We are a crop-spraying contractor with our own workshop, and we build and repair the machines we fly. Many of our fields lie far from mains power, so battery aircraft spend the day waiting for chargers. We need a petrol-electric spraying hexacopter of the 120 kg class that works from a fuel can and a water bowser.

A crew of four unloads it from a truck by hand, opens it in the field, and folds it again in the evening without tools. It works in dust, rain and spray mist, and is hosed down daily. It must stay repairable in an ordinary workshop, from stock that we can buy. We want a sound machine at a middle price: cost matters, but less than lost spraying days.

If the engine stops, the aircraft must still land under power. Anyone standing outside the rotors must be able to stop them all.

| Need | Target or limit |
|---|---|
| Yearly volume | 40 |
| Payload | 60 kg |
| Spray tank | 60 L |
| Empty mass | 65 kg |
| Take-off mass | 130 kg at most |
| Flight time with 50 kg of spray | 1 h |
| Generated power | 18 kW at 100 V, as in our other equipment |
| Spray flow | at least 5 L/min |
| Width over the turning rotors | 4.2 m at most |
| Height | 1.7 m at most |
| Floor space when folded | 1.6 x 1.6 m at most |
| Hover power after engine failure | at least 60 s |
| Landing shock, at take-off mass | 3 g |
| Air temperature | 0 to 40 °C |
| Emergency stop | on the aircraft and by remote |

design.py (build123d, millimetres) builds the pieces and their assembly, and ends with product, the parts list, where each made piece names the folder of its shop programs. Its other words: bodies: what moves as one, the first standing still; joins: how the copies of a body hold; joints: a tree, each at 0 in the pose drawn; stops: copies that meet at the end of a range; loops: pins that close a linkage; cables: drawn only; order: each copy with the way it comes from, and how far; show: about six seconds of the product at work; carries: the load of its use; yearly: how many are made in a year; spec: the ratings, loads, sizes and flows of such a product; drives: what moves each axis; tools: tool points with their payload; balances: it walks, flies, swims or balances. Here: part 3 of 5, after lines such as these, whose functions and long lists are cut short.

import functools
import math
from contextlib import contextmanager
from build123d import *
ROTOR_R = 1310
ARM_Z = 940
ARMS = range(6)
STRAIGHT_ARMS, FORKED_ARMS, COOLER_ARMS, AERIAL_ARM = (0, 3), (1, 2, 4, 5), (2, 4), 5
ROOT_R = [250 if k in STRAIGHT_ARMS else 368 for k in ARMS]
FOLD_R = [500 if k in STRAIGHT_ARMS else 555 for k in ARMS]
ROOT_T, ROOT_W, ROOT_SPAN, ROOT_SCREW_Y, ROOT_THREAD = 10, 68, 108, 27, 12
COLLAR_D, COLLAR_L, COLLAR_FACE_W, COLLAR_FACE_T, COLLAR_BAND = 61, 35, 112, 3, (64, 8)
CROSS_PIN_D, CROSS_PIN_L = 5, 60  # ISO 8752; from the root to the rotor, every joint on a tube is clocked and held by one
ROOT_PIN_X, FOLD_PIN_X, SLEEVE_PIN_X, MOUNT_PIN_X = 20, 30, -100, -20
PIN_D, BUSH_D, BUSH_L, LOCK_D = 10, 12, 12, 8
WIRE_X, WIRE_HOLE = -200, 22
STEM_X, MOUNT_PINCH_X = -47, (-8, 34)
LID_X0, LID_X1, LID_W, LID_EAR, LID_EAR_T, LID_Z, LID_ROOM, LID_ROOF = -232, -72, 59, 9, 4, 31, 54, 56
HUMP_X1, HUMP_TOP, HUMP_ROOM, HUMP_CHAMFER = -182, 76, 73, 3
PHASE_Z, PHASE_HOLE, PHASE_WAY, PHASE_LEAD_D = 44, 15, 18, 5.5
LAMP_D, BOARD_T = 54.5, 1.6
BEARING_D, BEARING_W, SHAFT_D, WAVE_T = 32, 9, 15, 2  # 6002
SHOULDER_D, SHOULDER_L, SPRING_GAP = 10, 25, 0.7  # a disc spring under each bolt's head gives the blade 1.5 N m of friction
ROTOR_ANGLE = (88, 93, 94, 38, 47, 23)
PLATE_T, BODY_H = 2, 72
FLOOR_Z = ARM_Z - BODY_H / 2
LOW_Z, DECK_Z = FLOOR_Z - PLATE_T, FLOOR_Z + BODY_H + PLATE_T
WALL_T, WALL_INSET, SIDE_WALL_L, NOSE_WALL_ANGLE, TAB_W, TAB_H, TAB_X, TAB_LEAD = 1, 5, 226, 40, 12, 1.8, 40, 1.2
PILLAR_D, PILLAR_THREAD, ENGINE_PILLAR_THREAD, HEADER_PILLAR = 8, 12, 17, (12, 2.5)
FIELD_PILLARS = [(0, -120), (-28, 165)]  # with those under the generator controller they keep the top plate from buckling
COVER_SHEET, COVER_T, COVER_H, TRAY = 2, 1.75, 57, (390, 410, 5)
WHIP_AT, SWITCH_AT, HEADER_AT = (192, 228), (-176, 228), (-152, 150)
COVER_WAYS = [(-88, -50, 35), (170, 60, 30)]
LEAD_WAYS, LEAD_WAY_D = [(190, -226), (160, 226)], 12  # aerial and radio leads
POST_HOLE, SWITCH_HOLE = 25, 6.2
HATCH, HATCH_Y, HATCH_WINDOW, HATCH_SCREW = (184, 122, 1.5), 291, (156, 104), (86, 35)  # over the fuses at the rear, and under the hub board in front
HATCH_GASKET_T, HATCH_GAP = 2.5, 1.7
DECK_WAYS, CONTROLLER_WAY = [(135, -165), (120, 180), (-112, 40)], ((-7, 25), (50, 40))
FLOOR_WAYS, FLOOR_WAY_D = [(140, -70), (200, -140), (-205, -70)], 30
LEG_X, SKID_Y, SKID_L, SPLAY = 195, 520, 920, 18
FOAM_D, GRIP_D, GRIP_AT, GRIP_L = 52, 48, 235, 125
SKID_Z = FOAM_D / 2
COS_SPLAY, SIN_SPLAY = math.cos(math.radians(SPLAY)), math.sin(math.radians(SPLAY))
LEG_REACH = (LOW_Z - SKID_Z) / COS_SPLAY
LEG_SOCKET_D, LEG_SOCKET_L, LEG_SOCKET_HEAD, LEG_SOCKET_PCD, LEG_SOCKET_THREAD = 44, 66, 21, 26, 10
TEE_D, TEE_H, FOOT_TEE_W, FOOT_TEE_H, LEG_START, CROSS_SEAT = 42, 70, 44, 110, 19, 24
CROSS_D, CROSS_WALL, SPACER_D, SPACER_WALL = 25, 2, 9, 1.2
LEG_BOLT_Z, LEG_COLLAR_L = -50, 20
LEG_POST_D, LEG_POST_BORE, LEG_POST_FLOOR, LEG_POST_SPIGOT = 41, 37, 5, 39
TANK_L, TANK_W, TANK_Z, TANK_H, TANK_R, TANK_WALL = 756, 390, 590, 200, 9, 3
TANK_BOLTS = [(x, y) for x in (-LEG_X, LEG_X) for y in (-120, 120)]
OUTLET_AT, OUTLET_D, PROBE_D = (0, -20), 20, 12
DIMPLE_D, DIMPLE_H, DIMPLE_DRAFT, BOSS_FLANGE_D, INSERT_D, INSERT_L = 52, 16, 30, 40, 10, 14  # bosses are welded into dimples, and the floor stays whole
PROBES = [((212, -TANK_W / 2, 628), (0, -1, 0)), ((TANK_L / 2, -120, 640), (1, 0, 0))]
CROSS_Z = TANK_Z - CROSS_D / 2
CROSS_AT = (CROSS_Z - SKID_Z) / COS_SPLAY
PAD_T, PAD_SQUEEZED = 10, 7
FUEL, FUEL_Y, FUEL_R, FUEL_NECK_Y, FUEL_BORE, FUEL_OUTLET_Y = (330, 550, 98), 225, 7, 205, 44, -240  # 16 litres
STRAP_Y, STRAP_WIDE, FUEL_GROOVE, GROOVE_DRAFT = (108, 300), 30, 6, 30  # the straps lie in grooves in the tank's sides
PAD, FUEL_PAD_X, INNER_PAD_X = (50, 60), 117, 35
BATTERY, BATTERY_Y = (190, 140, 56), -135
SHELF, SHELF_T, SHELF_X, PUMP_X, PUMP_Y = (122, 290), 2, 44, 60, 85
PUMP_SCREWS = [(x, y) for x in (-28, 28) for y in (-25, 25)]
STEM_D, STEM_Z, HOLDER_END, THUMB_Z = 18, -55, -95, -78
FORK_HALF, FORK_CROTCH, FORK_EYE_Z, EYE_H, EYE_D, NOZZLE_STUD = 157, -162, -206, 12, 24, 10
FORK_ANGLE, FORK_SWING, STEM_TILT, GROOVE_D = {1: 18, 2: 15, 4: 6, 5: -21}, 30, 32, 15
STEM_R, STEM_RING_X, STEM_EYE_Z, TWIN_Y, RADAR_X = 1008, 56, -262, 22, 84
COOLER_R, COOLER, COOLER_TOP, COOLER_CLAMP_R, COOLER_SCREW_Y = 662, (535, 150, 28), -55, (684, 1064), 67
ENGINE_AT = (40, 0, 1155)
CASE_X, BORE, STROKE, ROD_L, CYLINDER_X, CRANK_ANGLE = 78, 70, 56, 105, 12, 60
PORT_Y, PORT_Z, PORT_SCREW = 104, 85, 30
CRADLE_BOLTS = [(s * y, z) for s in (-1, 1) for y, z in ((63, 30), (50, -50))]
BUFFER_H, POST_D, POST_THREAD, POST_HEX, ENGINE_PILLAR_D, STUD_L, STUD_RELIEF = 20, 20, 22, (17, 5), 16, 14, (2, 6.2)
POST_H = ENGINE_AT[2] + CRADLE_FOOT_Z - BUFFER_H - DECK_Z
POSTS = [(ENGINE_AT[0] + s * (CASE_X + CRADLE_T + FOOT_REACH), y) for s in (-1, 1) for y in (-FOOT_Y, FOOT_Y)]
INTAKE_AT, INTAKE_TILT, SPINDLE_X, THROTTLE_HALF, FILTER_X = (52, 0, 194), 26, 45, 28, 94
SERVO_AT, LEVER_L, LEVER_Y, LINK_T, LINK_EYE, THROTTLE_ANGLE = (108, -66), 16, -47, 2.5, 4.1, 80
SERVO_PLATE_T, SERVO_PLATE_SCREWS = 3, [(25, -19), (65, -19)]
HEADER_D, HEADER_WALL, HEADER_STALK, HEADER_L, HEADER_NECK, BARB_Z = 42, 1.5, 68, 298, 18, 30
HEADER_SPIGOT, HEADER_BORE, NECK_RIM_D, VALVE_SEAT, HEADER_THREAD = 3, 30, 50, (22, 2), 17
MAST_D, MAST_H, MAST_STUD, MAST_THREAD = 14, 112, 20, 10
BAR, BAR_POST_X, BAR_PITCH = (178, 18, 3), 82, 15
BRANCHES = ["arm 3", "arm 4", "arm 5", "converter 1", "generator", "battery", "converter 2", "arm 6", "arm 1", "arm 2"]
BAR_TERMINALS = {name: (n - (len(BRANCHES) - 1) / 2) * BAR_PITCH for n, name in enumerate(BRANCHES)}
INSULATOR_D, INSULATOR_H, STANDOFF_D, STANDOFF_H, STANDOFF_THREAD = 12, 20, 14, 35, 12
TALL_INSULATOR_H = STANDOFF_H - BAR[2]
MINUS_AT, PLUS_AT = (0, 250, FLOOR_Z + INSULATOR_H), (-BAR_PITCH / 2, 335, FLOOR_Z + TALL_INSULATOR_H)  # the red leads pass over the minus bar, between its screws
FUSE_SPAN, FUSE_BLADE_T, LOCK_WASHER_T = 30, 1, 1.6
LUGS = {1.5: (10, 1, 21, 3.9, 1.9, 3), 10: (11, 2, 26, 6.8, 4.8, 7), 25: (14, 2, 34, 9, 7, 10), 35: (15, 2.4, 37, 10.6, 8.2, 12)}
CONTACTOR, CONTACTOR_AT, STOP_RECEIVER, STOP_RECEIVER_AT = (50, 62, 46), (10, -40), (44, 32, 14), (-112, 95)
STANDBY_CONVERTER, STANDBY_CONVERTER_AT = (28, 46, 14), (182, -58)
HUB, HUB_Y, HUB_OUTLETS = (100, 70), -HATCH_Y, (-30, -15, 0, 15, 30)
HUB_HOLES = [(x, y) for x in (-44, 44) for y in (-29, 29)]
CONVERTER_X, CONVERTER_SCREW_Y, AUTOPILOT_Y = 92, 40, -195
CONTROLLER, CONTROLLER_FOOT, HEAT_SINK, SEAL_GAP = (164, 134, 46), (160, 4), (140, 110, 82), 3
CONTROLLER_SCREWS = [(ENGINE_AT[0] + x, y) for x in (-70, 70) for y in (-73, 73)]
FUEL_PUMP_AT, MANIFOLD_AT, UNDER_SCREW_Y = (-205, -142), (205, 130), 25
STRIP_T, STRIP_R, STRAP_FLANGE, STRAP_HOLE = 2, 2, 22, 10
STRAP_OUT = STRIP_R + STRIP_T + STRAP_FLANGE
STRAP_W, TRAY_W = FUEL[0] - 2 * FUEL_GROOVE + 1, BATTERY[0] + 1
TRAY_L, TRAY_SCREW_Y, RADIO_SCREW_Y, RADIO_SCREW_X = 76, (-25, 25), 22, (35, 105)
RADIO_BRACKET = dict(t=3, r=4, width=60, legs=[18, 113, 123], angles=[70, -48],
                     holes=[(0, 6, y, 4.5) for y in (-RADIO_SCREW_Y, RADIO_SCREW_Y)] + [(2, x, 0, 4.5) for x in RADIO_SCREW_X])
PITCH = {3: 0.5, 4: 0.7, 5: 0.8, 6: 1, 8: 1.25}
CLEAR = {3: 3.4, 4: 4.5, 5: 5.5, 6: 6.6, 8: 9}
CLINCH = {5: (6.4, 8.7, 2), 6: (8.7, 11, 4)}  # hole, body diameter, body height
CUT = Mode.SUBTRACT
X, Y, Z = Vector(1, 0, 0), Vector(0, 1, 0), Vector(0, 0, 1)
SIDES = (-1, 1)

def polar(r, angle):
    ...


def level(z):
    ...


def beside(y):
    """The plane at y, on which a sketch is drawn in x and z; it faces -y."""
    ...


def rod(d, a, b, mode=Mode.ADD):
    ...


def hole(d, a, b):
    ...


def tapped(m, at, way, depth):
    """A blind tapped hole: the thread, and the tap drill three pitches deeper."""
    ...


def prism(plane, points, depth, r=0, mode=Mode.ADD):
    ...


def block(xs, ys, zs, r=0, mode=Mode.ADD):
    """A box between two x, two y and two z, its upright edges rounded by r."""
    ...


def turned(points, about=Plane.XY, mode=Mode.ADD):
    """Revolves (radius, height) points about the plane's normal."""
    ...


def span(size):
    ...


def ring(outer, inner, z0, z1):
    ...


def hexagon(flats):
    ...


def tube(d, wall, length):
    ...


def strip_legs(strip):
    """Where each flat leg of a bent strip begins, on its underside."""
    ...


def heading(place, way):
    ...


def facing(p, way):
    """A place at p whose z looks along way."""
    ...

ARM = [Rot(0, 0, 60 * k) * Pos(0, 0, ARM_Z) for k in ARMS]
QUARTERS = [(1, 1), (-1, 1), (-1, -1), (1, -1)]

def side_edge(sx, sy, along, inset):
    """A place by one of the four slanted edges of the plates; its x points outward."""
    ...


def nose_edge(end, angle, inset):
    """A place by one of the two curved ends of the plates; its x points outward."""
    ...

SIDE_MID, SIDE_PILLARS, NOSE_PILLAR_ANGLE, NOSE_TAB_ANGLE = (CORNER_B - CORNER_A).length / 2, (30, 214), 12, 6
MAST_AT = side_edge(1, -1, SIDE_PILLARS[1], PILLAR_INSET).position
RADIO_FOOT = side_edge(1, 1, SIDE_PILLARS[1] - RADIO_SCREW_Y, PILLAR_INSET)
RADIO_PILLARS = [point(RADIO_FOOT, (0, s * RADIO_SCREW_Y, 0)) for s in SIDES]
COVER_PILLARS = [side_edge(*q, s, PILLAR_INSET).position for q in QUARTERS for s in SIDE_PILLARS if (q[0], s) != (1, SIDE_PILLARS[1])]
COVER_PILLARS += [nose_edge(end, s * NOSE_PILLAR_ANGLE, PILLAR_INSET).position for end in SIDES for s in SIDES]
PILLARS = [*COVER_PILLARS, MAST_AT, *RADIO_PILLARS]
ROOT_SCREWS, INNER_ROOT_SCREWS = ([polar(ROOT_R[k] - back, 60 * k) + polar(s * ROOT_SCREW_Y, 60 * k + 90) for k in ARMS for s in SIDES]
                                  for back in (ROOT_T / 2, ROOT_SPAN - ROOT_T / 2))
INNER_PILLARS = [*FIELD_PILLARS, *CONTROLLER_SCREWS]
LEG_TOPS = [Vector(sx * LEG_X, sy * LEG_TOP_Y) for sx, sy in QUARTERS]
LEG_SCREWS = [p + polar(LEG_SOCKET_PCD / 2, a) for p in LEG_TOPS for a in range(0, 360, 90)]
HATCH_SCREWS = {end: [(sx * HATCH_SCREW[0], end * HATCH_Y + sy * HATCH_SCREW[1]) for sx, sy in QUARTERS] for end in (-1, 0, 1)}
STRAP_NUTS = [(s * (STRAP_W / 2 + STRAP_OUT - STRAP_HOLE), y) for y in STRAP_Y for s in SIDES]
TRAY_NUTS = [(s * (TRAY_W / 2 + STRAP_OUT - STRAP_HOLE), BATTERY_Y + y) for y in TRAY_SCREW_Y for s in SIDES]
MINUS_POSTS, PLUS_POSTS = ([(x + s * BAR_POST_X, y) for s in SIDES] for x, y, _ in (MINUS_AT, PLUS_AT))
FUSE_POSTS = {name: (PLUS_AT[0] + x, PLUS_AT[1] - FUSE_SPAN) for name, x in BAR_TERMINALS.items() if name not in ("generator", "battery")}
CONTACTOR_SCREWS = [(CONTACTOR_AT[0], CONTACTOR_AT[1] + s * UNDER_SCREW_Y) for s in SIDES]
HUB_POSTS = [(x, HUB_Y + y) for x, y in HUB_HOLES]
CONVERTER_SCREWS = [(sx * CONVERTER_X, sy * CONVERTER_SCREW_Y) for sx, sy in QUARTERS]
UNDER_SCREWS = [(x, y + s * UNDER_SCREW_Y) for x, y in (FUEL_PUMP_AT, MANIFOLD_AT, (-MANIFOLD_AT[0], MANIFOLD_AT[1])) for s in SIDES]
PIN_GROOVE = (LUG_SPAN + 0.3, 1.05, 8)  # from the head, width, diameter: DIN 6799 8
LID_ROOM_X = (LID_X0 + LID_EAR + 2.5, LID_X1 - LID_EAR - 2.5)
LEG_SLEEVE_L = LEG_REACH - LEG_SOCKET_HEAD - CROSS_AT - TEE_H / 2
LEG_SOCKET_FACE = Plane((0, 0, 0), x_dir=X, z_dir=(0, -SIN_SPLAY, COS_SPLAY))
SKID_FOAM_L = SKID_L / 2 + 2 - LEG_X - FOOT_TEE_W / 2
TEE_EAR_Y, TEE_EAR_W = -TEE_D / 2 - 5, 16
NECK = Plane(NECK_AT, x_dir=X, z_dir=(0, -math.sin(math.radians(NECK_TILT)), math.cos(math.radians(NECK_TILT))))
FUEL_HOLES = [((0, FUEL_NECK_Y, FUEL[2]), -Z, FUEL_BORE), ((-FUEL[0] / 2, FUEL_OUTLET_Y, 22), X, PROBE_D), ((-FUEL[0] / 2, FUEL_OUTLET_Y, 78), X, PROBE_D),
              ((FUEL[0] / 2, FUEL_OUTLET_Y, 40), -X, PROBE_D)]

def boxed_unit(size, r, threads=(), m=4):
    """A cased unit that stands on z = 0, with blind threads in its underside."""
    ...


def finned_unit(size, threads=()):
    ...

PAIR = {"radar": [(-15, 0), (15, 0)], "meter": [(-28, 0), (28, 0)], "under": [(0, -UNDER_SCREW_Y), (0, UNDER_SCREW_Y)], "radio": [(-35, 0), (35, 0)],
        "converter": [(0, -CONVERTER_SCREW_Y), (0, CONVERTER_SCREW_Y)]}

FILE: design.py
# ---------------------------------------------------------------- electrics

def make_bus_bar():
    length, width, thick = BAR
    with BuildPart() as part:
        block(span(length), span(width), (0, thick), 3)
        for x, d in [(x, CLINCH[6][0]) for x in BAR_TERMINALS.values()] + [(s * BAR_POST_X, CLEAR[4]) for s in SIDES]:
            hole(d, (x, 0, 0), (x, 0, thick))
    return part.part


def make_lug(area):
    """Its palm lies on z = 0, and its lead leaves along x."""
    wide, thick, length, barrel, bore, _ = LUGS[area]
    end, neck = length - wide / 2, wide / 2 + 2
    with BuildPart() as part:
        prism(Plane.XY, [(-wide / 2, -wide / 2, wide / 2 - 1), (neck, -wide / 2), (neck + 3, 0), (neck, wide / 2), (-wide / 2, wide / 2, wide / 2 - 1)], thick)
        rod(barrel, (neck, 0, barrel / 2 + 0.1), (end, 0, barrel / 2 + 0.1))
        hole(bore, (neck + 4, 0, barrel / 2 + 0.1), (end, 0, barrel / 2 + 0.1))
        hole(6.4, (0, 0, 0), (0, 0, thick))
    return part.part


def make_fuse():
    with BuildPart() as part:
        block((-6, FUSE_SPAN + 6), span(12), (0, FUSE_BLADE_T), 2)
        block((9.5, FUSE_SPAN - 7.5), span(12), (-3.5, 4.5), 1)
        for x in (0, FUSE_SPAN):
            hole(6.4, (x, 0, 0), (x, 0, FUSE_BLADE_T))
    return part.part


def make_standoff():
    with BuildPart() as part:
        rod(STANDOFF_D, (0, 0, 0), (0, 0, STANDOFF_H))
        for z in (0, STANDOFF_H - STANDOFF_THREAD):
            hole(6, (0, 0, z), (0, 0, z + STANDOFF_THREAD))
    return part.part


def make_contactor():
    return boxed_unit(CONTACTOR, 6, PAIR["under"])


def make_stop_receiver():
    return boxed_unit(STOP_RECEIVER, 4)


def make_standby_converter():
    return boxed_unit(STANDBY_CONVERTER, 4)


def make_hub_board():
    with BuildPart() as part:
        block(span(HUB[0]), span(HUB[1]), (0, BOARD_T))
        for x, y in HUB_HOLES:
            hole(4.3, (x, y, 0), (x, y, BOARD_T))
    return part.part


def make_motor_controller():
    """Board, power stage against the lid's roof, and three capacitors under the hump."""
    with BuildPart() as part:
        block((LID_ROOM_X[0] + 2, LID_ROOM_X[1] - 10), span(48), (44, 45.6), 6)
        block((HUMP_X1 + 4, LID_ROOM_X[1] - 14), span(42), (45.6, LID_ROOM))
        for y in (-16, 0, 16):
            rod(14, (HUMP_X1 - 20, y, 45.6), (HUMP_X1 - 20, y, HUMP_TOP - 6))
    return part.part


def make_generator_controller():
    """Its heat sink and fan stand through the cover, in the open air under the engine"""
    (length, width, high), (sink_l, sink_w, top), fins = CONTROLLER, HEAT_SINK, 25
    with BuildPart() as part:
        block(span(length), span(CONTROLLER_FOOT[0]), (0, CONTROLLER_FOOT[1]), 5)
        block(span(length), span(width), (0, high), 5)
        block(span(sink_l), span(sink_w), (high, top), 5)
        with BuildSketch(level(top)):
            with GridLocations(8, 0, 16, 1):
                Rectangle(5.5, sink_w)
            Circle(41)
            Circle(16, mode=CUT)
        extrude(amount=-fins, mode=CUT)
        for x, y in CONTROLLER_SCREWS:
            hole(CLEAR[4], (x - ENGINE_AT[0], y, 0), (x - ENGINE_AT[0], y, CONTROLLER_FOOT[1]))
    return part.part


def make_cover_seal():
    """A channel on the edge of the cover's opening; the heat sink squeezes it by a fifth."""
    with BuildPart() as part:
        for grow, zs, mode in ((SEAL_GAP, (-COVER_T - 0.2, 0), Mode.ADD), (SEAL_GAP + 4, (0, 1.5), Mode.ADD), (SEAL_GAP + 4, (-COVER_T - 1.7, -COVER_T - 0.2), Mode.ADD), (-0.7, (-5, 5), CUT)):
            block(span(HEAT_SINK[0] + 2 * grow), span(HEAT_SINK[1] + 2 * grow), zs, 5 + grow, mode)
    return part.part


def make_converter():
    return finned_unit((56, 110, 26), PAIR["converter"])


def make_flight_controller():
    with BuildPart() as part:
        add(finned_unit((124, 78, 32)))
        for x in range(-50, 51, 20):
            rod(12, (x, 38, 12), (x, 49, 12))
    return part.part


def make_battery():
    """Two feet on its case stand either side of the tray."""
    case = boxed_unit(BATTERY, 6)
    with BuildPart() as part:
        add(case)
        for s in SIDES:
            block(span(BATTERY[0] - 30), (s * (TRAY_L / 2 + 0.2), s * (TRAY_L / 2 + 10)), (BATTERY[2], BATTERY[2] + 3), 2)
    return part.part


def make_battery_plug():
    with BuildPart() as part:
        block((0, 14), span(40), span(26), 3)
    return part.part


def make_aerial_mast():
    with BuildPart() as part:
        rod(MAST_D, (0, 0, 0), (0, 0, MAST_H))
        tapped(4, (0, 0, 0), Z, MAST_THREAD)
        tapped(6, (0, 0, MAST_H), -Z, MAST_THREAD)
    return part.part


def make_satellite_aerial():
    with BuildPart() as part:
        turned([(0, -8), (3, -8), (3, 0), (16, 0), (40, 6, 2), (41, 14, 5), (22, 19, 40), (0, 19)])
        prism(level(7), [(36, -9), (48, 0, 2), (36, 9)], 5)
    return part.part


def make_whip_aerial():
    with BuildPart() as part:
        turned([(0, -9), (3, -9), (3, 0), (6, 0), (6, 30), (4, 60), (2.5, 165, 2), (0, 165)])
    return part.part


def make_kill_switch():
    """Miniature toggle switch for a 6.2 mm hole. It is drawn in one piece, with its lever upright"""
    with BuildPart() as part:
        block(span(13.2), span(7.9), (-9.7, 0))
        turned([(0, 0), (3, 0), (3, 9), (1.1, 9), (1.5, 19.5, 1), (0, 19.5)])
    return part.part


# ---------------------------------------------------------------- standard parts

HEADS = {"Cap screw": ("ISO4762", {3: (5.5, 3), 4: (7, 4), 5: (8.5, 5), 6: (10, 6), 8: (13, 8)}),
         "Button screw": ("ISO7380", {3: (5.7, 1.65), 4: (7.6, 2.2), 5: (9.5, 2.75), 6: (10.5, 3.3), 8: (14, 4.4)}),
         "Hexagon bolt": ("ISO4017", {8: (15, 5.3)})}


def make_screw(kind, m, length):
    d, high = HEADS[kind][1][m]
    with BuildPart() as part:
        turned([(0, -length), (0.38 * m, -length), (m / 2, 0.12 * m - length), (m / 2, 0), (0, 0)])
        if kind == "Hexagon bolt":
            prism(Plane.XY, [tuple(polar(d / 2, a))[:2] for a in range(0, 360, 60)], high)
            return part.part
        top = [(d / 2, high - 0.1 * m), (d / 2 - 0.1 * m, high)] if kind == "Cap screw" else [(d / 2, 0.15 * high), (0.45 * d, 0.4 * high), (0.38 * m, high)]
        turned([(0, 0), (d / 2, 0), *top, (0, high)])
        prism(level(0.45 * high), [tuple(polar(0.34 * m, a))[:2] for a in range(0, 360, 60)], high, mode=CUT)
    return part.part


def make_nut(m):
    flats, high, top = {4: (7, 3.2, 5), 5: (8, 4.7, 6.2), 8: (13, 6.8, 9.2)}[m]
    with BuildPart() as part:
        prism(Plane.XY, hexagon(flats), high)
        rod(0.93 * flats, (0, 0, high), (0, 0, top))
        hole(m, (0, 0, 0), (0, 0, top))
    return part.part


def thin_nut(m, flats, high):
    with BuildPart() as part:
        prism(Plane.XY, hexagon(flats), high)
        hole(m, (0, 0, 0), (0, 0, high))
    return part.part


def make_panel_nut():
    return thin_nut(6, 10, 3)


WASHERS = {"Washer M4": (4.3, 9, 0.8), "Large washer": (5.3, 15, 1), "Lock washer": (6.1, 11.8, LOCK_WASHER_T)}
TILT_SPRING_GAP = 0.8


def make_washer(name):
    bore, d, thick = WASHERS[name]
    return tube(d, (d - bore) / 2, thick)


def disc_spring(d, bore, thick, high):
    with BuildPart() as part:
        turned([(d / 2, 0), (d / 2, thick), (bore / 2, high), (bore / 2, high - thick)])
    return part.part


def make_disc_spring():
    """DIN 2093 C 20, at its free height; the pivot bolt flattens it to SPRING_GAP."""
    return disc_spring(20, 10.2, 0.5, 1.15)


def make_tilt_spring():
    """DIN 2093 A 12.5, at its free height. Flattened to TILT_SPRING_GAP it gives a stem holder 1 N m of friction, though the nylon creeps."""
    return disc_spring(12.5, 6.2, 0.7, 1)


def make_mast_stud():
    with BuildPart() as part:
        turned([(0, -MAST_STUD), (1.5, -MAST_STUD), (2, 0.5 - MAST_STUD), (2, 0), (0, 0)])
    return part.part


def make_spring_pin():
    r, half = CROSS_PIN_D / 2, CROSS_PIN_L / 2
    with BuildPart() as part:
        turned([(r - 1, -half), (r - 0.5, -half), (r, 1 - half), (r, half - 1), (r - 0.5, half), (r - 1, half)])
        block((0, r), span(0.6), span(CROSS_PIN_L), mode=CUT)
    return part.part


def make_tapping_screw():
    with BuildPart() as part:
        turned([(0, -13), (0.35, -13), (1.75, -10.2), (1.75, 0), (3.3, 0), (3.3, 1.7), (2.25, 2.9), (0, 2.9)])
    return part.part


def make_clinch_nut(m):
    shank, body, high = CLINCH[m]
    with BuildPart() as part:
        turned([(m / 2, -0.9), (shank / 2, -0.9), (shank / 2, 0), (body / 2, 0), (body / 2, high), (m / 2, high)])
    return part.part


def make_brass_insert():
    with BuildPart() as part:
        ring(5, 4, -6, 0)
    return part.part


def shoulder_screw(d, length, m, thread, head, high):
    with BuildPart() as part:
        turned([(0, -thread), (m / 2, -thread), (m / 2, 0), (d / 2 - 0.01, 0), (d / 2 - 0.01, length), (head / 2, length), (head / 2, length + high - 0.5), (head / 2 - 0.5, length + high), (0, length + high)])
        prism(level(length + 0.4 * high), [tuple(polar(0.29 * d, a))[:2] for a in range(0, 360, 60)], high, mode=CUT)
    return part.part


def make_pivot_bolt():
    return shoulder_screw(SHOULDER_D, SHOULDER_L, 8, 13, 16, 7)


def make_link_screw():
    return shoulder_screw(4, 3, 3, 3, 7, 3)


GROMMETS = {12: (8, 16, 2, 1.5), 25: (19, 31, 2, 2), 30: (24, 37, 2.2, 2), 35: (28, 42, 2.2, 2)}  # by the hole: bore, flange diameter, flange thickness, panel


def grommet(d):
    """Pushed in from one side: its cone leads, and snaps behind the panel."""
    bore, outside, lip, panel = GROMMETS[d]
    barb = d / 2 + (d - bore) / 5
    with BuildPart() as part:
        turned([(bore / 2, -panel - 2 * lip), (d / 2 - 0.5, -panel - 2 * lip), (barb, -panel - 0.6), (barb, -panel), (d / 2, -panel), (d / 2, 0),
                (outside / 2, 0), (outside / 2, lip, 0.8), (bore / 2, lip, 0.4)])
    return part.part


def make_grommet():
    return grommet(FLOOR_WAY_D)


def make_large_grommet():
    return grommet(COVER_WAYS[0][2])


def make_post_grommet():
    """Its bore is stretched 1 mm on the post, which seals it."""
    return grommet(POST_HOLE)


def make_lead_grommet():
    return grommet(LEAD_WAY_D)


def cable_sleeve(d, wall, length, tight):
    """Its shank is larger than the hole d by tight."""
    r, shank = d / 2, (d + tight) / 2
    with BuildPart() as part:
        turned([(r - wall, -length), (r - 0.4, -length), (shank, 1 - length), (shank, 0), (r + wall, 0), (r + wall, 1.5, 0.7), (r - wall, 1.5, 0.7)])
    return part.part


def make_pod_grommet():
    return cable_sleeve(WIRE_HOLE, 1.5, 6, 0.6)


def make_phase_grommet():
    return cable_sleeve(PHASE_HOLE, 1.1, 4, 0.4)


def make_hinge_bush():
    return tube(BUSH_D, (BUSH_D - PIN_D) / 2, BUSH_L)


def make_clip():
    with BuildPart() as part:
        ring(16, PIN_GROOVE[2], 0, 1)
        prism(Plane.XY, [(0, -3.6), (2, -3.6), (9, -4.6), (9, 4.6), (2, 3.6), (0, 3.6)], 1, mode=CUT)
    return part.part


def make_lock_pin():
    """Detent pin, grip 60. Its ball is drawn pressed in and its ring hanging along x"""
    with BuildPart() as part:
        turned([(0, -68.5), (2.8, -68.5), (LOCK_D / 2, -67.3), (LOCK_D / 2, 0), (6, 0), (6, 2.5), (0, 2.5)])
        block(span(7), span(4), (2.5, 11.5), 1)
        with Locations((11.6, 0, 8.6)):
            Torus(11.6, 0.9)
    return part.part


def make_inner_ring():
    return tube(20.4, (20.4 - SHAFT_D) / 2, BEARING_W)


def make_outer_ring():
    return tube(BEARING_D, (BEARING_D - 20.6) / 2, BEARING_W)


def make_wave_washer():
    """Strip of 0.4, drawn 0.2 higher than its room."""
    wave = [(5.3 * n, (WAVE_T - 0.2) * (n % 2)) for n in range(-3, 4)]
    crests = [(x + dx, z) for x, z in wave for dx in (-0.8, 0.8)]
    with BuildPart() as part:
        prism(beside(BEARING_D / 2), crests + [(x, z + 0.4) for x, z in crests[::-1]], BEARING_D)
        turned([(13.3, -1), (15.8, -1), (15.8, 3), (13.3, 3)], mode=Mode.INTERSECT)
    return part.part


# ---------------------------------------------------------------- the pieces

BLACK, BRIGHT, NYLON = "#2c2e35 anodised aluminium", "aluminium", "#26282d plastic"
AL6061, AL7075, AL5052, AL6063, STAINLESS = "aluminium 6061-T6", "aluminium 7075-T6", "aluminium 5052-H32", "aluminium 6063-T6", "stainless steel 304"
MADE = [
    (AL7075, BLACK, ["Lower plate", "Top plate", "Long inner tube", "Short inner tube", "Long outer tube", "Short outer tube", "Hinge half", "Leg", "Skid", "Blade clamp", "Clamp plate", "Shelf",
                    "Cross tube"]),
    (AL7075, BRIGHT, ["Blade bush"]),
    (AL6061, BLACK, ["Pillar", "Engine pillar", "Root collar", "Root clamp", "Controller lid", "Motor base", "Bell", "Leg socket", "Leg sleeve", "Leg collar", "Leg post", "Engine post",
                    "Header pillar", "Aerial mast"]),
    (AL6063, BLACK, ["Pod sleeve", "Motor mount"]),
    (AL5052, BLACK, ["Side wall", "Nose wall", "Fuel strap", "Battery tray", "Radio bracket", "Hatch"]),
    (AL5052, BRIGHT, ["Servo plate"]),
    (AL6061, BRIGHT, ["Cradle plate", "Engine foot", "Tank spacer", "Header foot", "Header tube", "Bearing spacer"]),
    ("stainless steel 420", "stainless steel", ["Motor shaft"]),
    (STAINLESS, "stainless steel", ["Hinge pin", "Retainer", "Exhaust flange"]),
    (STAINLESS, "#6f5148 stainless steel", ["Exhaust pipe"]),
    ("PA12", NYLON, ["Leg tee", "Foot tee", "Arm clamp", "Radiator clamp", "Stem holder", "Nozzle fork", "Side stem"]),
    ("PA6-GF30", "#3a3d46 plastic", ["Left blade", "Right blade", "Left blade core", "Right blade core"]),
    ("acetal (POM)", NYLON, ["Blade washer", "Throttle link"]),
    ("phenolic laminate", "#6b3f22 plastic", ["Insulator", "Tall insulator"]),
    ("ASA", "#2b2f38 plastic", ["Cover"]),
    ("HDPE", "#e4e4e2 plastic", ["Spray tank", "Fuel tank"]),
    ("PC", "clear", ["Lamp lens"]),
    ("foam", "#303138 foam", ["Skid sleeve", "Leg grip", "Foam pad", "Hatch gasket"]),
    ("rubber EPDM", "black rubber", ["Lid gasket"]),
    ("copper", "copper", ["Bus bar", "Exhaust gasket"]),
    ("FR4", "green plastic", ["Hub board"]),
    ("FR4", "white plastic", ["Lamp board"]),
]
PIECES = {name: {"folder": name.lower().replace(" ", "_"), "material": material, "finish": finish} for material, finish, names in MADE for name in names}


def thread(male, d, a, b, pitch=None):
    return {"male": male, "d": d, "pitch": pitch or PITCH[d], "from": list(Vector(a)), "to": list(Vector(b))}


def blind(places, m=4):
    return [thread(False, m, (x, y, 0), (x, y, 10)) for x, y in places]


def bought(name, sold_as, material, finish, grams, threads=(), **more):
    PIECES[name] = {"bought": sold_as, "material": material, "finish": finish, "grams": grams, **({"threads": list(threads)} if threads else {}), **more}


for name, high in (("Pillar", BODY_H), ("Tall insulator", TALL_INSULATOR_H)):
    PIECES[name]["threads"] = [thread(False, 4, (0, 0, a), (0, 0, b)) for a, b in ((0, PILLAR_THREAD), (high, high - PILLAR_THREAD))]
PIECES["Engine pillar"]["threads"] = [thread(False, 8, (0, 0, a), (0, 0, b)) for a, b in ((0, ENGINE_PILLAR_THREAD), (BODY_H, BODY_H - ENGINE_PILLAR_THREAD))]
PIECES["Engine post"]["threads"] = [thread(True, 8, (0, 0, -2), (0, 0, -STUD_L)), thread(False, 8, (0, 0, POST_H), (0, 0, POST_H - POST_THREAD))]
PIECES["Header foot"]["threads"] = [thread(False, 6, (0, 0, 0), (0, 0, HEADER_THREAD))]
PIECES["Aerial mast"]["threads"] = [thread(False, 4, (0, 0, 0), (0, 0, MAST_THREAD)), thread(False, 6, (0, 0, MAST_H), (0, 0, MAST_H - MAST_THREAD))]

ENGINE_SET = "generator set 18 kW at 100 V: injected two-stroke opposed twin 430 cc, water-cooled, with brushless starter motor and generator"
MOTOR = "frameless outrunner motor 112 x 24, 36 slots, 42 magnets, 38 KV, 100 V, 12 N m ventilated, 20 N m peak"
SERVO = "sealed throttle servo 40 x 20, 12 V, 2 N m, with aluminium horn"

NOZZLE, LID, FUEL_CAP = "anti-drip spray nozzle with bayonet cap, flat fan 0.5 L/min", "vented tank lid DN150 with weld-on ring", "vented fuel cap 50 mm with weld-on neck"
CAST, PLASTIC = "#b9babc aluminium", "black plastic"
bought("Engine", ENGINE_SET, "aluminium", CAST, 6300,
       [thread(False, 8, (s * CASE_X, y, z), (s * (CASE_X - 16), y, z)) for s in SIDES for y, z in CRADLE_BOLTS]
       + [thread(False, 6, (b * PORT_SCREW - a * CYLINDER_X, a * PORT_Y, PORT_Z), (b * PORT_SCREW - a * CYLINDER_X, a * PORT_Y, PORT_Z - 14)) for a, b in QUARTERS])
bought("Crankshaft", ENGINE_SET, "steel", "steel", 1900)
bought("Connecting rod", ENGINE_SET, "steel", "steel", 150)
bought("Piston", ENGINE_SET, "aluminium", BRIGHT, 230)
bought("Main bearing", ENGINE_SET, "steel", "steel", 130)
bought("Generator housing", ENGINE_SET, "aluminium", BRIGHT, 750)
bought("Generator stator", ENGINE_SET, "steel", "copper", 2900)
bought("Generator rotor", ENGINE_SET, "steel", "steel", 1700)
bought("Coolant pump", ENGINE_SET, "aluminium", CAST, 300)
bought("Ignition coil", ENGINE_SET, "PBT-GF30", PLASTIC, 220)
bought("Coil plug", ENGINE_SET, "PBT-GF30", "#b4261e plastic", 10)
bought("Plug cap", ENGINE_SET, "silicone", "black rubber", 50)
bought("Throttle body", ENGINE_SET, "aluminium", CAST, 380, [thread(False, 4, (x, -THROTTLE_HALF, z), (x, 10 - THROTTLE_HALF, z)) for x, z in SERVO_PLATE_SCREWS])
LEVER_THREAD = [thread(False, 3, (LEVER_L, LEVER_Y, 0), (LEVER_L, LEVER_Y + 3, 0))]
bought("Throttle spindle", ENGINE_SET, "brass", "brass", 40, LEVER_THREAD)
bought("Servo", SERVO, "plastic", PLASTIC, 57)
bought("Servo horn", SERVO, "aluminium", BRIGHT, 3, LEVER_THREAD)
bought("Air filter", "conical gauze air filter, 54 mm neck with band clamp", "rubber", "#4a4a4e plastic", 150)
bought("Silencer", "straight-through packed silencer 70 x 200 for a 40 mm pipe, stainless, with band clamp", STAINLESS, "stainless steel", 480)
bought("Buffer", "rubber buffer mount 30 x 20 M8, stud 20 mm and tapped hole", "steel and rubber CR", "black rubber", 44,
       [thread(True, 8, (0, 0, 0), (0, 0, -20)), thread(False, 8, (0, 0, BUFFER_H), (0, 0, BUFFER_H - 7))])
FILLER = "weld-on aluminium radiator filler neck 32 mm with overflow spout and 1.1 bar bayonet cap"
bought("Header neck", FILLER, AL6061, BRIGHT, 27)
bought("Header cap", FILLER, "stainless steel", "stainless steel", 45)
bought("Radiator", "brazed aluminium radiator 535 x 150 x 28", "aluminium", BLACK, 850,
       [thread(False, 4, (r - COOLER_R, s * COOLER_SCREW_Y, 0), (r - COOLER_R, s * COOLER_SCREW_Y, -10)) for r in COOLER_CLAMP_R for s in SIDES])
bought("Stator", MOTOR, "electrical steel", "steel", 567)
bought("Winding", MOTOR, "copper", "copper", 262)
bought("Magnet ring", MOTOR, "steel and magnets", "nickel", 302)
bought("Motor controller", "potted field-oriented motor controller 100 V 80 A, CAN, with 12 V lamp output", "FR4 and aluminium", PLASTIC, 130)
bought("Generator controller", "starter-generator controller and rectifier 100 V 200 A with engine control, monitored stop input, 250 A fuse and fan", "aluminium", BRIGHT, 1300)
bought("Cover seal", "rubber edge channel for a 2 mm panel, joined to a ring", "rubber EPDM", "black rubber", 18)
bought("Converter", "DC converter 100 V to 12 V 300 W, with fused outputs", "aluminium", BRIGHT, 200, blind(PAIR["converter"]))
bought("Flight controller", "dual redundant flight controller 12 V 6 W, with two supply inputs", "aluminium", "#55585c paint", 260)
BATTERY_SET = "hard-cased lithium-ion battery pack 24S 5 Ah 60C with 300 A fuse, protection, thermistor and anti-spark plug"
bought("Battery", BATTERY_SET, "cells", PLASTIC, 2900)
bought("Battery plug", BATTERY_SET, "plastic", "#e0b020 plastic", 40)
bought("Contactor", "potted latching battery contactor 100 V 300 A, with precharge, 12 V stop input and moulded-on leads", "PBT-GF30", PLASTIC, 360, blind(PAIR["under"]))
bought("Stop receiver", "radio emergency stop receiver 12 V 1 W, with latching relay, line monitor and four hand transmitters", "plastic", PLASTIC, 25)
bought("Standby converter", "potted DC converter 100 V to 12 V 10 W, with a 1 A fuse in its input lead", "plastic", PLASTIC, 25)
bought("Arm fuse", "bolt-down fuse 100 A 150 V DC, M6 at 30 mm", "copper and plastic", "#27348b plastic", 7)
bought("Converter fuse", "bolt-down fuse 10 A 150 V DC, M6 at 30 mm", "copper and plastic", "#b4261e plastic", 7)
bought("Standoff", "insulating standoff 14 x 35, with blind brass inserts M6", "PA6-GF30 and brass", PLASTIC, 11,
       [thread(False, 6, (0, 0, a), (0, 0, b)) for a, b in ((0, STANDOFF_THREAD), (STANDOFF_H, STANDOFF_H - STANDOFF_THREAD))])
for area, grams in zip(LUGS, (1.2, 3.6, 8, 11)):
    bought(f"Lug {area:g}", f"bare ring terminal {area:g} mm2, M6", "copper", "tin-plated steel", grams)
bought("Satellite aerial", "satellite antenna and compass 80 mm, M6 stud", "plastic", "white plastic", 55, [thread(True, 6, (0, 0, 0), (0, 0, -8))])
bought("Stub aerial", "helical RTK antenna on a flange", "plastic", PLASTIC, 40)
bought("Whip aerial", "whip antenna 165 mm, M6x0.75 bulkhead stud", "plastic", PLASTIC, 18, [thread(True, 6, (0, 0, 0), (0, 0, -9), 0.75)])
bought("Radio", "video and data radio 12 V 8 W", "aluminium", BLACK, 220, blind(PAIR["radio"]))
bought("Camera", "FPV camera 12 V 2 W on a bracket", "plastic", PLASTIC, 70)
bought("Obstacle radar", "obstacle radar 12 V 2 W", "plastic", PLASTIC, 90, blind(PAIR["radar"]))
bought("Height radar", "height radar 12 V 2 W", "plastic", PLASTIC, 95, blind(PUMP_SCREWS))
bought("Spray pump", "brushless diaphragm pump 12 V 90 W, 5 L/min, 7 bar, with CAN driver", "plastic", PLASTIC, 480, blind(PUMP_SCREWS))
bought("Flow meter", "turbine flow meter 12 V, 0.5 to 8 L/min, with CAN output", "plastic", "white plastic", 50, blind(PAIR["meter"]))
bought("Manifold", "push-in manifold, one 10 mm to three 8 mm", "plastic", PLASTIC, 35, blind(PAIR["under"]))
bought("Fuel pump", "fuel pump 12 V 20 W 3 bar with filter and regulator, for hose of 6 mm bore", "aluminium", BRIGHT, 180, blind(PAIR["under"]))
bought("Tank ring", LID, "HDPE", "#e4e4e2 plastic", 110)
bought("Tank lid", LID, "HDPE", "#d5262b plastic", 210)
bought("Fuel ring", FUEL_CAP, "HDPE", "#e4e4e2 plastic", 25)
bought("Fuel cap", FUEL_CAP, "HDPE", PLASTIC, 27)
bought("Tank outlet", "weld-on tank outlet with strainer, two barbs for 12 mm hose", "HDPE", PLASTIC, 35)
bought("Level sensor", "push-in liquid level sensor 12 V, with seal and CAN output", "plastic", "#27348b plastic", 20)
bought("Hose barb", "push-in fuel tank barb with FKM bush, for hose of 6 mm bore", "brass", "brass", 11)
bought("Header barb", "weld-on hose barb, for hose of 6 mm bore", AL6061, BRIGHT, 4)
TANK_BOSS = "spin-weld tank boss 40 x 16, with a knurled blind insert M6 moulded in"
bought("Tank boss", TANK_BOSS, "HDPE", "#e4e4e2 plastic", 8)
bought("Tank insert", TANK_BOSS, "brass", "brass", 6, [thread(False, 6, (0, 0, 0), (0, 0, INSERT_L))])
bought("Nozzle body", NOZZLE, "acetal", PLASTIC, 26, [thread(True, NOZZLE_STUD, (0, 0, EYE_H - 2), (0, 0, EYE_H + 8), 1)])
bought("Nozzle cap", NOZZLE, "acetal", "#119c78 plastic", 7)
bought("Nozzle inlet", "push-in swivel elbow M10x1 female, 8 mm tube", "acetal", "#2f4f9e plastic", 7, [thread(False, NOZZLE_STUD, (0, 0, 0), (0, 0, 9), 1)])
bought("Splitter", "push-in tee 8 mm with fir-tree peg for a 5 mm hole", "acetal", "#26356b plastic", 9)
bought("Thumb screw", "knurled thumb screw M4 x 16", "stainless steel", "blackened steel", 8, [thread(True, 4, (0, 0, 0), (0, 0, 16))])
bought("Kill switch", "sealed miniature toggle switch 12 V 3 A, M6x0.75 bush, with a 12 kilohm resistor across its terminals", "brass and plastic", "chrome", 5, [thread(True, 6, (0, 0, 0), (0, 0, 9), 0.75)])
bought("Lock pin", "quick-release pin 8 mm, grip 60, with detent ball and pull ring, stainless", STAINLESS, "stainless steel", 32)
bought("Spring pin", "slotted spring pin ISO 8752 5 x 60, heavy duty, stainless", "stainless spring steel 301", "stainless steel", 5.6)
bought("Hinge bush", "wrapped composite bush 10 x 12 x 12", "steel with bronze and PTFE lining", "tin-plated steel", 3.1)
bought("Pivot bolt", f"shoulder screw {SHOULDER_D} x {SHOULDER_L}, M8, ISO 7379, stainless A2-70", STAINLESS, "stainless steel", 29.5, [thread(True, 8, (0, 0, 0), (0, 0, -13))])
bought("Link screw", "shoulder screw 4 x 3, M3, stainless", STAINLESS, "stainless steel", 1.3, [thread(True, 3, (0, 0, 0), (0, 0, -3))])
for name, d, grams in (("Grommet", FLOOR_WAY_D, 4.2), ("Large grommet", COVER_WAYS[0][2], 5.3), ("Post grommet", POST_HOLE, 3), ("Lead grommet", LEAD_WAY_D, 0.8)):
    bought(name, f"quick-fit rubber grommet for a {d} mm hole, {d} x {GROMMETS[d][0]}, {GROMMETS[d][3]} mm panel", "rubber", "black rubber", grams, flexible=True)
bought("Pod grommet", f"push-in rubber cable sleeve for a {WIRE_HOLE} mm hole", "rubber EPDM", "black rubber", 1.8)
bought("Phase grommet", f"push-in rubber cable sleeve for a {PHASE_HOLE} mm hole", "rubber EPDM", "black rubber", 0.6)
bought("Disc spring", "stainless disc spring 20 x 10.2 x 0.5, 1.15 high, 240 N", "stainless spring steel 301", "blackened steel", 0.9, flexible=True)
bought("Tilt spring", "stainless disc spring 12.5 x 6.2 x 0.7, 1 high, 620 N", "stainless spring steel 301", "stainless steel", 0.5, flexible=True)
bought("Large washer", "large washer ISO 7093 M5, 15 x 1, stainless", STAINLESS, "stainless steel", 1.2)
bought("Lock washer", "spring lock washer M6, DIN 127 B, 6.1 x 11.8 x 1.6, stainless", "stainless spring steel 301", "stainless steel", 1)
bought("Wave washer", "bearing preload wave washer for a 32 mm bore", "spring steel", "steel", 1, flexible=True)
# Clinch nuts are the hardened kind, as 7075 needs. Every screw that has no lock nut is set with medium threadlocker.
for name, size in {"Inner ring": "BEARING 6002", "Outer ring": "BEARING 6002", "Clip": "DIN6799 8", "Clinch nut": "CLINCH M5", "Terminal nut": "CLINCH M6", "Brass insert": "INSERT M4x6",
                   "Tapping screw": "TAPPING 3.5x13", "Mast stud": f"ROD M4x{MAST_STUD}", "Panel nut": "ISO4035 M6x0.75",
                   "Nut M4": "ISO10511 M4", "Nut M5": "ISO7040 M5", "Nut M8": "ISO7040 M8", "Washer M4": "ISO7089 M4"}.items():
    PIECES[name] = {"bought": size}

# ---------------------------------------------------------------- where each copy goes, in the order of assembly

PLACES, BODIES, JOINS, JOINTS, STOPS, LOOPS, DRIVES, ORDER = {}, {"frame": []}, [], [], [], [], [], []
benches = [ORDER]


def xyz(v):
    return [round(c, 4) for c in Vector(v)]


def fit(piece, place, way=Z, travel=40, body="frame", unit=False, **joins):
    """Adds a copy, which comes from the side way (in its own frame). A unit's further parts go in with the copy before."""
    PLACES.setdefault(piece, []).append(place)
    copy, steps, side = f"{piece}-{len(PLACES[piece])}", benches[-1], xyz(heading(place, way))
    BODIES.setdefault(body, []).append(copy)
    JOINS.extend([copy, other, how] for how, others in joins.items() for other in ([others] if isinstance(others, str) else others))
    if unit or steps and steps[-1].get("from") == side and all(c.rpartition("-")[0] == piece for c in steps[-1]["put"]):
        steps[-1]["put"].append(copy)
    else:
        steps.append({"put": [copy], "from": side, "travel": travel} if steps else {"put": [copy]})
    return copy


def screw(kind, m, length, place, body="frame"):
    name = f"{kind} screw M{m}x{length}" if kind != "Hexagon" else f"Hexagon bolt M{m}x{length}"
    PIECES[name] = {"bought": f"{HEADS[name.rpartition(' ')[0]][0]} M{m}x{length}", "material": STAINLESS, "finish": "stainless steel"}
    return fit(name, place, Z, length + 1, body)


def bolt_and_nut(m, length, place, grip, body="frame", washer="Washer M4", sprung=False):
    """Nylon is clamped between washers."""
    if washer:
        for s in SIDES:
            fit(washer, place * facing((0, 0, s * grip / 2), Z * s), Z, 5, body)
        grip += 2 * WASHERS[washer][2]
    if sprung:
        fit("Tilt spring", place * Pos(0, 0, grip / 2), Z, 5, body)
    screw("Cap", m, length, place * Pos(0, 0, grip / 2 + sprung * TILT_SPRING_GAP), body)
    fit(f"Nut M{m}", place * facing((0, 0, -grip / 2), -Z), Z, 10, body)


def fit_cross_pin(place, body, *through):
    fit("Spring pin", place * facing((0, 0, 0), Y), Z, CROSS_PIN_L + 2, body, press=through)


@contextmanager
def bench(name, way, travel):
    """What is built aside first, and then put in as one."""
    benches.append([])
    yield
    steps = benches.pop()
    benches[-1] += [{"group": name, "steps": steps}, {"put": [f"@{name}"], "from": xyz(way), "travel": travel}]


def joint(name, kind, on, moves, at, axis, **more):
    JOINTS.append({"name": name, "type": kind, "on": on, "moves": moves, "at": xyz(at), "axis": xyz(axis), **more})


def on_level(p, z, way=Z):
    p = Vector(p)
    return facing((p.X, p.Y, z), way)


FLIP, ALONG = Rot(180, 0, 0), Rot(0, 90, 0)
LEGS = [Rot(0, 0, turn) * Pos(s * LEG_X, -SKID_Y, SKID_Z) * Rot(-SPLAY, 0, 0) for turn in (0, 180) for s in SIDES]
POD = [arm * Pos(ROTOR_R, 0, 0) for arm in ARM]
FOLD = [ARM[k] * Pos(FOLD_R[k], 0, 0) for k in ARMS]
ROTOR = [Pos(POD[k].position) * Rot(0, 0, ROTOR_ANGLE[k]) for k in ARMS]
HAND = [1 if k % 2 else -1 for k in ARMS]
FORK = {k: POD[k] * Pos(STEM_X, 0, STEM_Z) * Rot(0, 0, angle) for k, angle in FORK_ANGLE.items()}
STEM = {k: ARM[k] * Pos(STEM_R, 0, 0) for k in STRAIGHT_ARMS}
ENGINE = Pos(ENGINE_AT)
INTAKE = ENGINE * Pos(INTAKE_AT) * Rot(0, -INTAKE_TILT, 0)
SHELVES = [Rot(0, 0, turn) * Pos(LEG_X, 0, TANK_Z - CROSS_D - SHELF_T) for turn in (0, 180)]
FUEL_PLACE = Pos(0, FUEL_Y, LOW_Z - PAD_SQUEEZED - FUEL[2])
BATTERY_PLACE = Pos(0, BATTERY_Y, LOW_Z - PAD_SQUEEZED - BATTERY[2])
COVER_TOP, FLANGE_TOP, CEILING_Z = DECK_Z + COVER_H, DECK_Z + COVER_T, DECK_Z - PLATE_T
HUB_PLACE = Pos(0, HUB_Y, CEILING_Z - INSULATOR_H) * FLIP
RADIO_PLACE = RADIO_FOOT * Pos(-RADIO_BRACKET["holes"][0][1], 0, FLANGE_TOP)
RADIO_TOP = RADIO_PLACE * strip_legs(RADIO_BRACKET)[2]
HEADER = Pos(*HEADER_AT, DECK_Z + HEADER_STALK)


def wire_area(branch):
    return {"arm": 10, "converter": 1.5, "generator": 35, "battery": 25}[branch.split()[0]]


def terminal(s, branch, fused=True):
    """The seat of a branch's lug, on the minus bar (-1), or on the plus bar or its fuse (1); its x points along the lead."""
    seat = Pos(PLUS_AT if s > 0 else MINUS_AT) * Pos(BAR_TERMINALS[branch], 0, BAR[2]) * Rot(0, 0, -90)
    return seat * Pos(FUSE_SPAN, 0, FUSE_BLADE_T) if fused and s > 0 and branch in FUSE_POSTS else seat


def fit_bus():
    """Every lug and every fuse has a screw of its own, under the upper hatch."""
    for n, at in enumerate((MINUS_AT, PLUS_AT), 1):
        with bench(f"bus bar {n}", Z, 40):
            bar = fit("Bus bar", Pos(at))
            for x in BAR_TERMINALS.values():
                fit("Terminal nut", Pos(at) * facing((x, 0, 0), -Z), travel=6, press=bar)
        for s in SIDES:
            screw("Button", 4, 12, Pos(at) * Pos(s * BAR_POST_X, 0, BAR[2]))
    tops = []
    for branch in sorted(FUSE_POSTS):
        fit("Arm fuse" if branch.startswith("arm") else "Converter fuse", terminal(1, branch, False), travel=10)
        tops.append(terminal(1, branch, False) * Pos(0, 0, FUSE_BLADE_T))
    for branch in sorted(BRANCHES):
        for s in SIDES:
            fit(f"Lug {wire_area(branch):g}", terminal(s, branch), travel=10)
            tops.append(terminal(s, branch) * Pos(0, 0, LUGS[wire_area(branch)][1]))
    for top in tops:
        fit("Lock washer", top, travel=5)
    for top in tops:
        screw("Button", 6, 12, top * Pos(0, 0, LOCK_WASHER_T))


def fit_hatch(face, length):
    """face lies on the body, and looks out of it."""
    fit("Hatch gasket", face, travel=10)
    fit("Hatch", face * Pos(0, 0, HATCH_GAP), travel=10)
    for p in HATCH_SCREWS[0]:
        screw("Button", 5, length, face * Pos(*p, HATCH_GAP + HATCH[2]))


def fit_floor():
    """The lower plate and all that is screwed to it."""
    plate = fit("Lower plate", Pos(0, 0, LOW_Z))
    for p in STRAP_NUTS + TRAY_NUTS + HATCH_SCREWS[-1]:
        fit("Clinch nut", on_level(p, FLOOR_Z), travel=5, press=plate)
    for p in FLOOR_WAYS:
        fit("Grommet", on_level(p, FLOOR_Z), travel=8, snap=plate)
    for leg in LEGS:
        fit("Leg socket", leg * Pos(0, 0, LEG_REACH), -LEG_SOCKET_FACE.z_dir, 10)
    for p in LEG_TOPS:
        fit("Leg post", Pos(p.X, p.Y, FLOOR_Z), travel=10)
    for p in LEG_SCREWS:
        screw("Button", 5, 16, on_level(p, FLOOR_Z + LEG_POST_FLOOR))
    for piece, back in (("Root clamp", ROOT_SPAN - ROOT_T), ("Root collar", 0)):
        for k in ARMS:
            fit(piece, ARM[k] * Pos(ROOT_R[k] - back, 0, 0), travel=10)
    for p in ROOT_SCREWS + INNER_ROOT_SCREWS:
        screw("Button", 5, 12, on_level(p, LOW_Z, -Z))
    for piece, places, m, length in (("Pillar", PILLARS + INNER_PILLARS, 4, 10), ("Engine pillar", POSTS, 8, 16), ("Insulator", MINUS_POSTS, 4, 10),
                                     ("Tall insulator", PLUS_POSTS, 4, 10), ("Standoff", FUSE_POSTS.values(), 6, 12)):
        for p in places:
            fit(piece, on_level(p, FLOOR_Z), travel=10)
        for p in places:
            screw("Button", m, length, on_level(p, LOW_Z, -Z))
    fit("Header pillar", on_level(HEADER_AT, FLOOR_Z), travel=10)
    fit_bus()
    fit("Contactor", Pos(*CONTACTOR_AT, FLOOR_Z))
    for s in SIDES:
        fit("Converter", Pos(s * CONVERTER_X, 0, FLOOR_Z))
    for p in CONTACTOR_SCREWS + CONVERTER_SCREWS:
        screw("Button", 4, 10, on_level(p, LOW_Z, -Z))
    fit("Standby converter", Pos(*STANDBY_CONVERTER_AT, FLOOR_Z), travel=10, glue=plate)  # on adhesive tape
    pads = [fit("Foam pad", Pos(s * INNER_PAD_X, AUTOPILOT_Y, FLOOR_Z), glue=plate) for s in SIDES]
    fit("Flight controller", Pos(0, AUTOPILOT_Y, FLOOR_Z + PAD_T), glue=pads)
    fit("Fuel pump", Pos(*FUEL_PUMP_AT, LOW_Z) * FLIP)
    for s in SIDES:
        fit("Manifold", Pos(s * MANIFOLD_AT[0], MANIFOLD_AT[1], LOW_Z) * Rot(0, 0, 90 - 90 * s) * FLIP)
    for p in UNDER_SCREWS:
        screw("Button", 4, 10, on_level(p, FLOOR_Z))
    for x, y in [(INNER_PAD_X, BATTERY_Y), *[(FUEL_PAD_X, y) for y in STRAP_Y]]:
        for s in SIDES:
            fit("Foam pad", Pos(s * x, y, LOW_Z) * FLIP, glue=plate)
    for k in ARMS:
        collar = f"Root collar-{k + 1}"
        pipe = fit("Long inner tube" if k in STRAIGHT_ARMS else "Short inner tube", ARM[k] * Pos(ROOT_R[k] - ROOT_SPAN, 0, 0) * ALONG, Z, ROOT_SPAN + COLLAR_L + 5,
                   glue=[f"Root clamp-{k + 1}", collar])
        fit_cross_pin(ARM[k] * Pos(ROOT_R[k] + ROOT_PIN_X, 0, 0), "frame", collar, pipe)


def fit_deck():
    """Walls, top plate, cover and aerials. The walls are bedded in sealant, which holds them while the top plate goes on."""
    for q in QUARTERS:
        fit("Side wall", side_edge(*q, SIDE_MID, WALL_INSET + WALL_T) * Pos(0, 0, ARM_Z) * Plane.YZ.location, Y, 10, glue="Lower plate-1")
    for end in SIDES:
        fit("Nose wall", nose_edge(end, NOSE_WALL_ANGLE / 2, WALL_INSET) * Plane((0, 0, ARM_Z), x_dir=-Y, z_dir=-X).location, Y, 10, glue="Lower plate-1")
    with bench("deck", Z, 45):
        plate = fit("Top plate", Pos(0, 0, CEILING_Z), glue=[f"Leg post-{n + 1}" for n, _ in enumerate(LEG_TOPS)])
        for p in HATCH_SCREWS[1]:
            fit("Clinch nut", on_level(p, CEILING_Z, -Z), travel=5, press=plate)
        for p in DECK_WAYS:
            fit("Pod grommet", on_level(p, DECK_Z), travel=10, press=plate)
        for p in HUB_POSTS:
            fit("Insulator", on_level(p, CEILING_Z, -Z), travel=10)
        for p in HUB_POSTS:
            screw("Button", 4, 10, on_level(p, DECK_Z))
        fit("Hub board", HUB_PLACE)
        for p in HUB_HOLES:
            screw("Button", 4, 10, HUB_PLACE * Pos(*p, BOARD_T))
        fit("Stop receiver", Pos(*STOP_RECEIVER_AT, DECK_Z), travel=10, glue=plate)  # on adhesive tape
    fit("Generator controller", Pos(ENGINE_AT[0], 0, DECK_Z), travel=10)
    for p in CONTROLLER_SCREWS:
        screw("Cap", 4, 16, on_level(p, DECK_Z + CONTROLLER_FOOT[1]))
    for p in FIELD_PILLARS:
        screw("Button", 4, 10, on_level(p, DECK_Z))
    for p in ROOT_SCREWS + INNER_ROOT_SCREWS:
        screw("Button", 5, 12, on_level(p, DECK_Z))
    for p in POSTS:
        fit("Engine post", on_level(p, DECK_Z), travel=STUD_L + 1)
    with bench("cover", Z, 85):
        hood, tray = fit("Cover", Pos(0, 0, DECK_Z)), COVER_TOP - TRAY[2]
        fit("Cover seal", Pos(ENGINE_AT[0], 0, tray), travel=6, snap=hood)
        for piece, (x, y, _) in zip(("Large grommet", "Grommet"), COVER_WAYS):
            fit(piece, Pos(x, y, tray), travel=8, snap=hood)
        for p in (*POSTS, HEADER_AT):
            fit("Post grommet", on_level(p, tray), travel=8, snap=hood)
        for p in LEAD_WAYS:
            fit("Lead grommet", on_level(p, COVER_TOP), travel=8, snap=hood)
        fit("Whip aerial", on_level(WHIP_AT, COVER_TOP))
        fit("Panel nut", on_level(WHIP_AT, COVER_TOP - COVER_T, -Z), travel=10)
        fit("Kill switch", on_level(SWITCH_AT, COVER_TOP - COVER_T), -Z, 25)
        fit("Panel nut", on_level(SWITCH_AT, COVER_TOP), travel=20)
    for p in COVER_PILLARS:
        screw("Button", 4, 12, on_level(p, FLANGE_TOP))
    fit_hatch(Pos(0, HATCH_Y, FLANGE_TOP), 10)
    fit_hatch(Pos(0, -HATCH_Y, LOW_Z) * FLIP, 8)
    fit("Mast stud", on_level(MAST_AT, FLANGE_TOP + MAST_THREAD - 2), travel=15)
    fit("Aerial mast", on_level(MAST_AT, FLANGE_TOP), travel=15)
    fit("Satellite aerial", on_level(MAST_AT, FLANGE_TOP + MAST_H), travel=10)
    fit("Radio bracket", RADIO_PLACE)
    for p in RADIO_PILLARS:
        screw("Button", 4, 14, on_level(p, FLANGE_TOP + RADIO_BRACKET["t"]))
    fit("Radio", RADIO_TOP * Pos(sum(RADIO_SCREW_X) / 2, 0, 0) * FLIP, travel=10)
    for x in RADIO_SCREW_X:
        screw("Button", 4, 10, RADIO_TOP * Pos(x, 0, RADIO_BRACKET["t"]))
    with bench("header", Z, 90):
        pipe = fit("Header tube", HEADER)
        fit("Header foot", Pos(*HEADER_AT, DECK_Z), -Z, 10, weld=pipe)  # TIG
        fit("Header barb", HEADER * facing((HEADER_D / 2, 0, BARB_Z), X), Z, 10, weld=pipe)
        fit("Header neck", HEADER * Pos(0, 0, HEADER_L), Z, 10, weld=pipe)
        fit("Header cap", HEADER * Pos(0, 0, HEADER_L + HEADER_NECK), unit=True)  # it turns off; drawn as one with its neck
    screw("Cap", 6, 90, on_level(HEADER_AT, LOW_Z, -Z))


def fit_tanks():
    """Fuel tank and battery under the floor, then the spray tank and the legs that carry it. With four bolts out the legs pull free, and the tank comes down."""
    with bench("fuel tank", -Z, 40):
        tank = fit("Fuel tank", FUEL_PLACE)
        neck = FUEL_PLACE * Pos(FUEL_HOLES[0][0])
        fit("Fuel ring", neck, travel=10, weld=tank)  # spin-welded
        fit("Fuel cap", neck, unit=True)  # it screws off; drawn as one with its neck
        for piece, (at, way, _) in zip(("Hose barb", "Hose barb", "Level sensor"), FUEL_HOLES[1:]):
            fit(piece, FUEL_PLACE * facing(at, -way), travel=32, snap=tank)
    fit("Battery", BATTERY_PLACE * Pos(0, 0, BATTERY[2]) * FLIP)
    fit("Battery plug", BATTERY_PLACE * Pos(0, -BATTERY[1] / 2, BATTERY[2] - 16) * Rot(0, 0, -90), unit=True)
    for y in STRAP_Y:
        fit("Fuel strap", Pos(-STRAP_W / 2 - STRAP_OUT, y, LOW_Z - STRIP_T), -Z, 115)
    fit("Battery tray", Pos(-TRAY_W / 2 - STRAP_OUT, BATTERY_Y, LOW_Z - STRIP_T), -Z, 70)
    for p in STRAP_NUTS + TRAY_NUTS:
        screw("Button", 5, 8, on_level(p, LOW_Z - STRIP_T, -Z))
    for n, leg in enumerate(LEGS, 1):
        fit("Leg sleeve", leg * Pos(0, 0, CROSS_AT + TEE_H / 2), -Z, LEG_SOCKET_L, glue=f"Leg socket-{n}")
    with bench("spray tank", -Z, 250):
        tank = fit("Spray tank", Location())
        fit("Tank ring", NECK.location, travel=10, weld=tank)  # spin-welded
        fit("Tank lid", NECK.location, unit=True)  # it screws off; drawn as one with its ring
        fit("Tank outlet", Pos(*OUTLET_AT, TANK_Z) * FLIP, travel=15, weld=tank)
        for p in TANK_BOLTS:
            fit("Tank boss", on_level(p, TANK_Z), -Z, 20, weld=tank)  # spin-welded
            fit("Tank insert", on_level(p, TANK_Z), unit=True)
        for at, way in PROBES:
            fit("Level sensor", Plane(at, x_dir=Z.cross(Vector(way)), z_dir=way).location, travel=32, snap=tank)
        crosses = [fit("Cross tube", Pos(s * LEG_X, 0, CROSS_Z) * Rot(90, 0, 0), -Y) for s in SIDES]
        for p in TANK_BOLTS:
            fit("Tank spacer", on_level(p, TANK_Z - CROSS_D), -Z, 30)
        loads = {"pump shelf": [("Spray pump", 0, 0), ("Spray pump", 1, 0)], "meter shelf": [("Height radar", 0, 0), ("Flow meter", 1, -25), ("Flow meter", 1, 25)]}
        for shelf, (name, units) in zip(SHELVES, loads.items()):
            with bench(name, -Z, 20):
                fit("Shelf", shelf)
                seats = [shelf * Pos(PUMP_X, s * PUMP_Y, 0) * Rot(0, 0, 90 + 90 * s) * FLIP for s in SIDES]
                for piece, seat, y in units:
                    fit(piece, seats[seat] * Pos(0, y, 0), travel=10)
                for seat in seats:
                    for x, y in PUMP_SCREWS:
                        screw("Button", 4, 10, seat * facing((x, y, -SHELF_T), -Z))
        for p in TANK_BOLTS:
            screw("Button", 6, 40, on_level(p, TANK_Z - CROSS_D - SHELF_T, -Z))
        tees = [fit("Leg tee", leg * Pos(0, 0, CROSS_AT), (0, -COS_SPLAY, -SIN_SPLAY), 45, glue=crosses[leg.position.X > 0]) for leg in LEGS]
    feet = []
    for leg, tee in zip(LEGS, tees):
        pipe = fit("Leg", leg * Pos(0, 0, LEG_START), -Z, LEG_SLEEVE_L + TEE_H + 5, clamp=tee)
        bolt_and_nut(5, 50, leg * facing((0, 0, LEG_REACH + LEG_BOLT_Z), -Y), LEG_SOCKET_D - 3, washer=None)
        fit("Leg collar", leg * Pos(0, 0, CROSS_AT - TEE_H / 2 - LEG_COLLAR_L), -Z, CROSS_AT, glue=pipe)
        fit("Leg grip", leg * Pos(0, 0, GRIP_AT), -Z, GRIP_AT + GRIP_L, glue=pipe)
        feet.append(fit("Foot tee", leg, -Z, FOOT_TEE_H, clamp=pipe))
        for z in (CROSS_AT, FOOT_TEE_H - 14):
            bolt_and_nut(4, 25, leg * facing((0, TEE_EAR_Y, z), X), TEE_EAR_W)
    for n, turn in enumerate((0, 180)):
        middle = Rot(0, 0, turn) * Pos(0, -SKID_Y, SKID_Z)
        skid = fit("Skid", middle * ALONG * Pos(0, 0, -SKID_L / 2), Z, SKID_L, glue=feet[2 * n:2 * n + 2])
        for s in SIDES:
            fit("Skid sleeve", middle * facing((s * (LEG_X + FOOT_TEE_W / 2), 0, 0), X * s), Z, SKID_FOAM_L + 5, glue=skid)
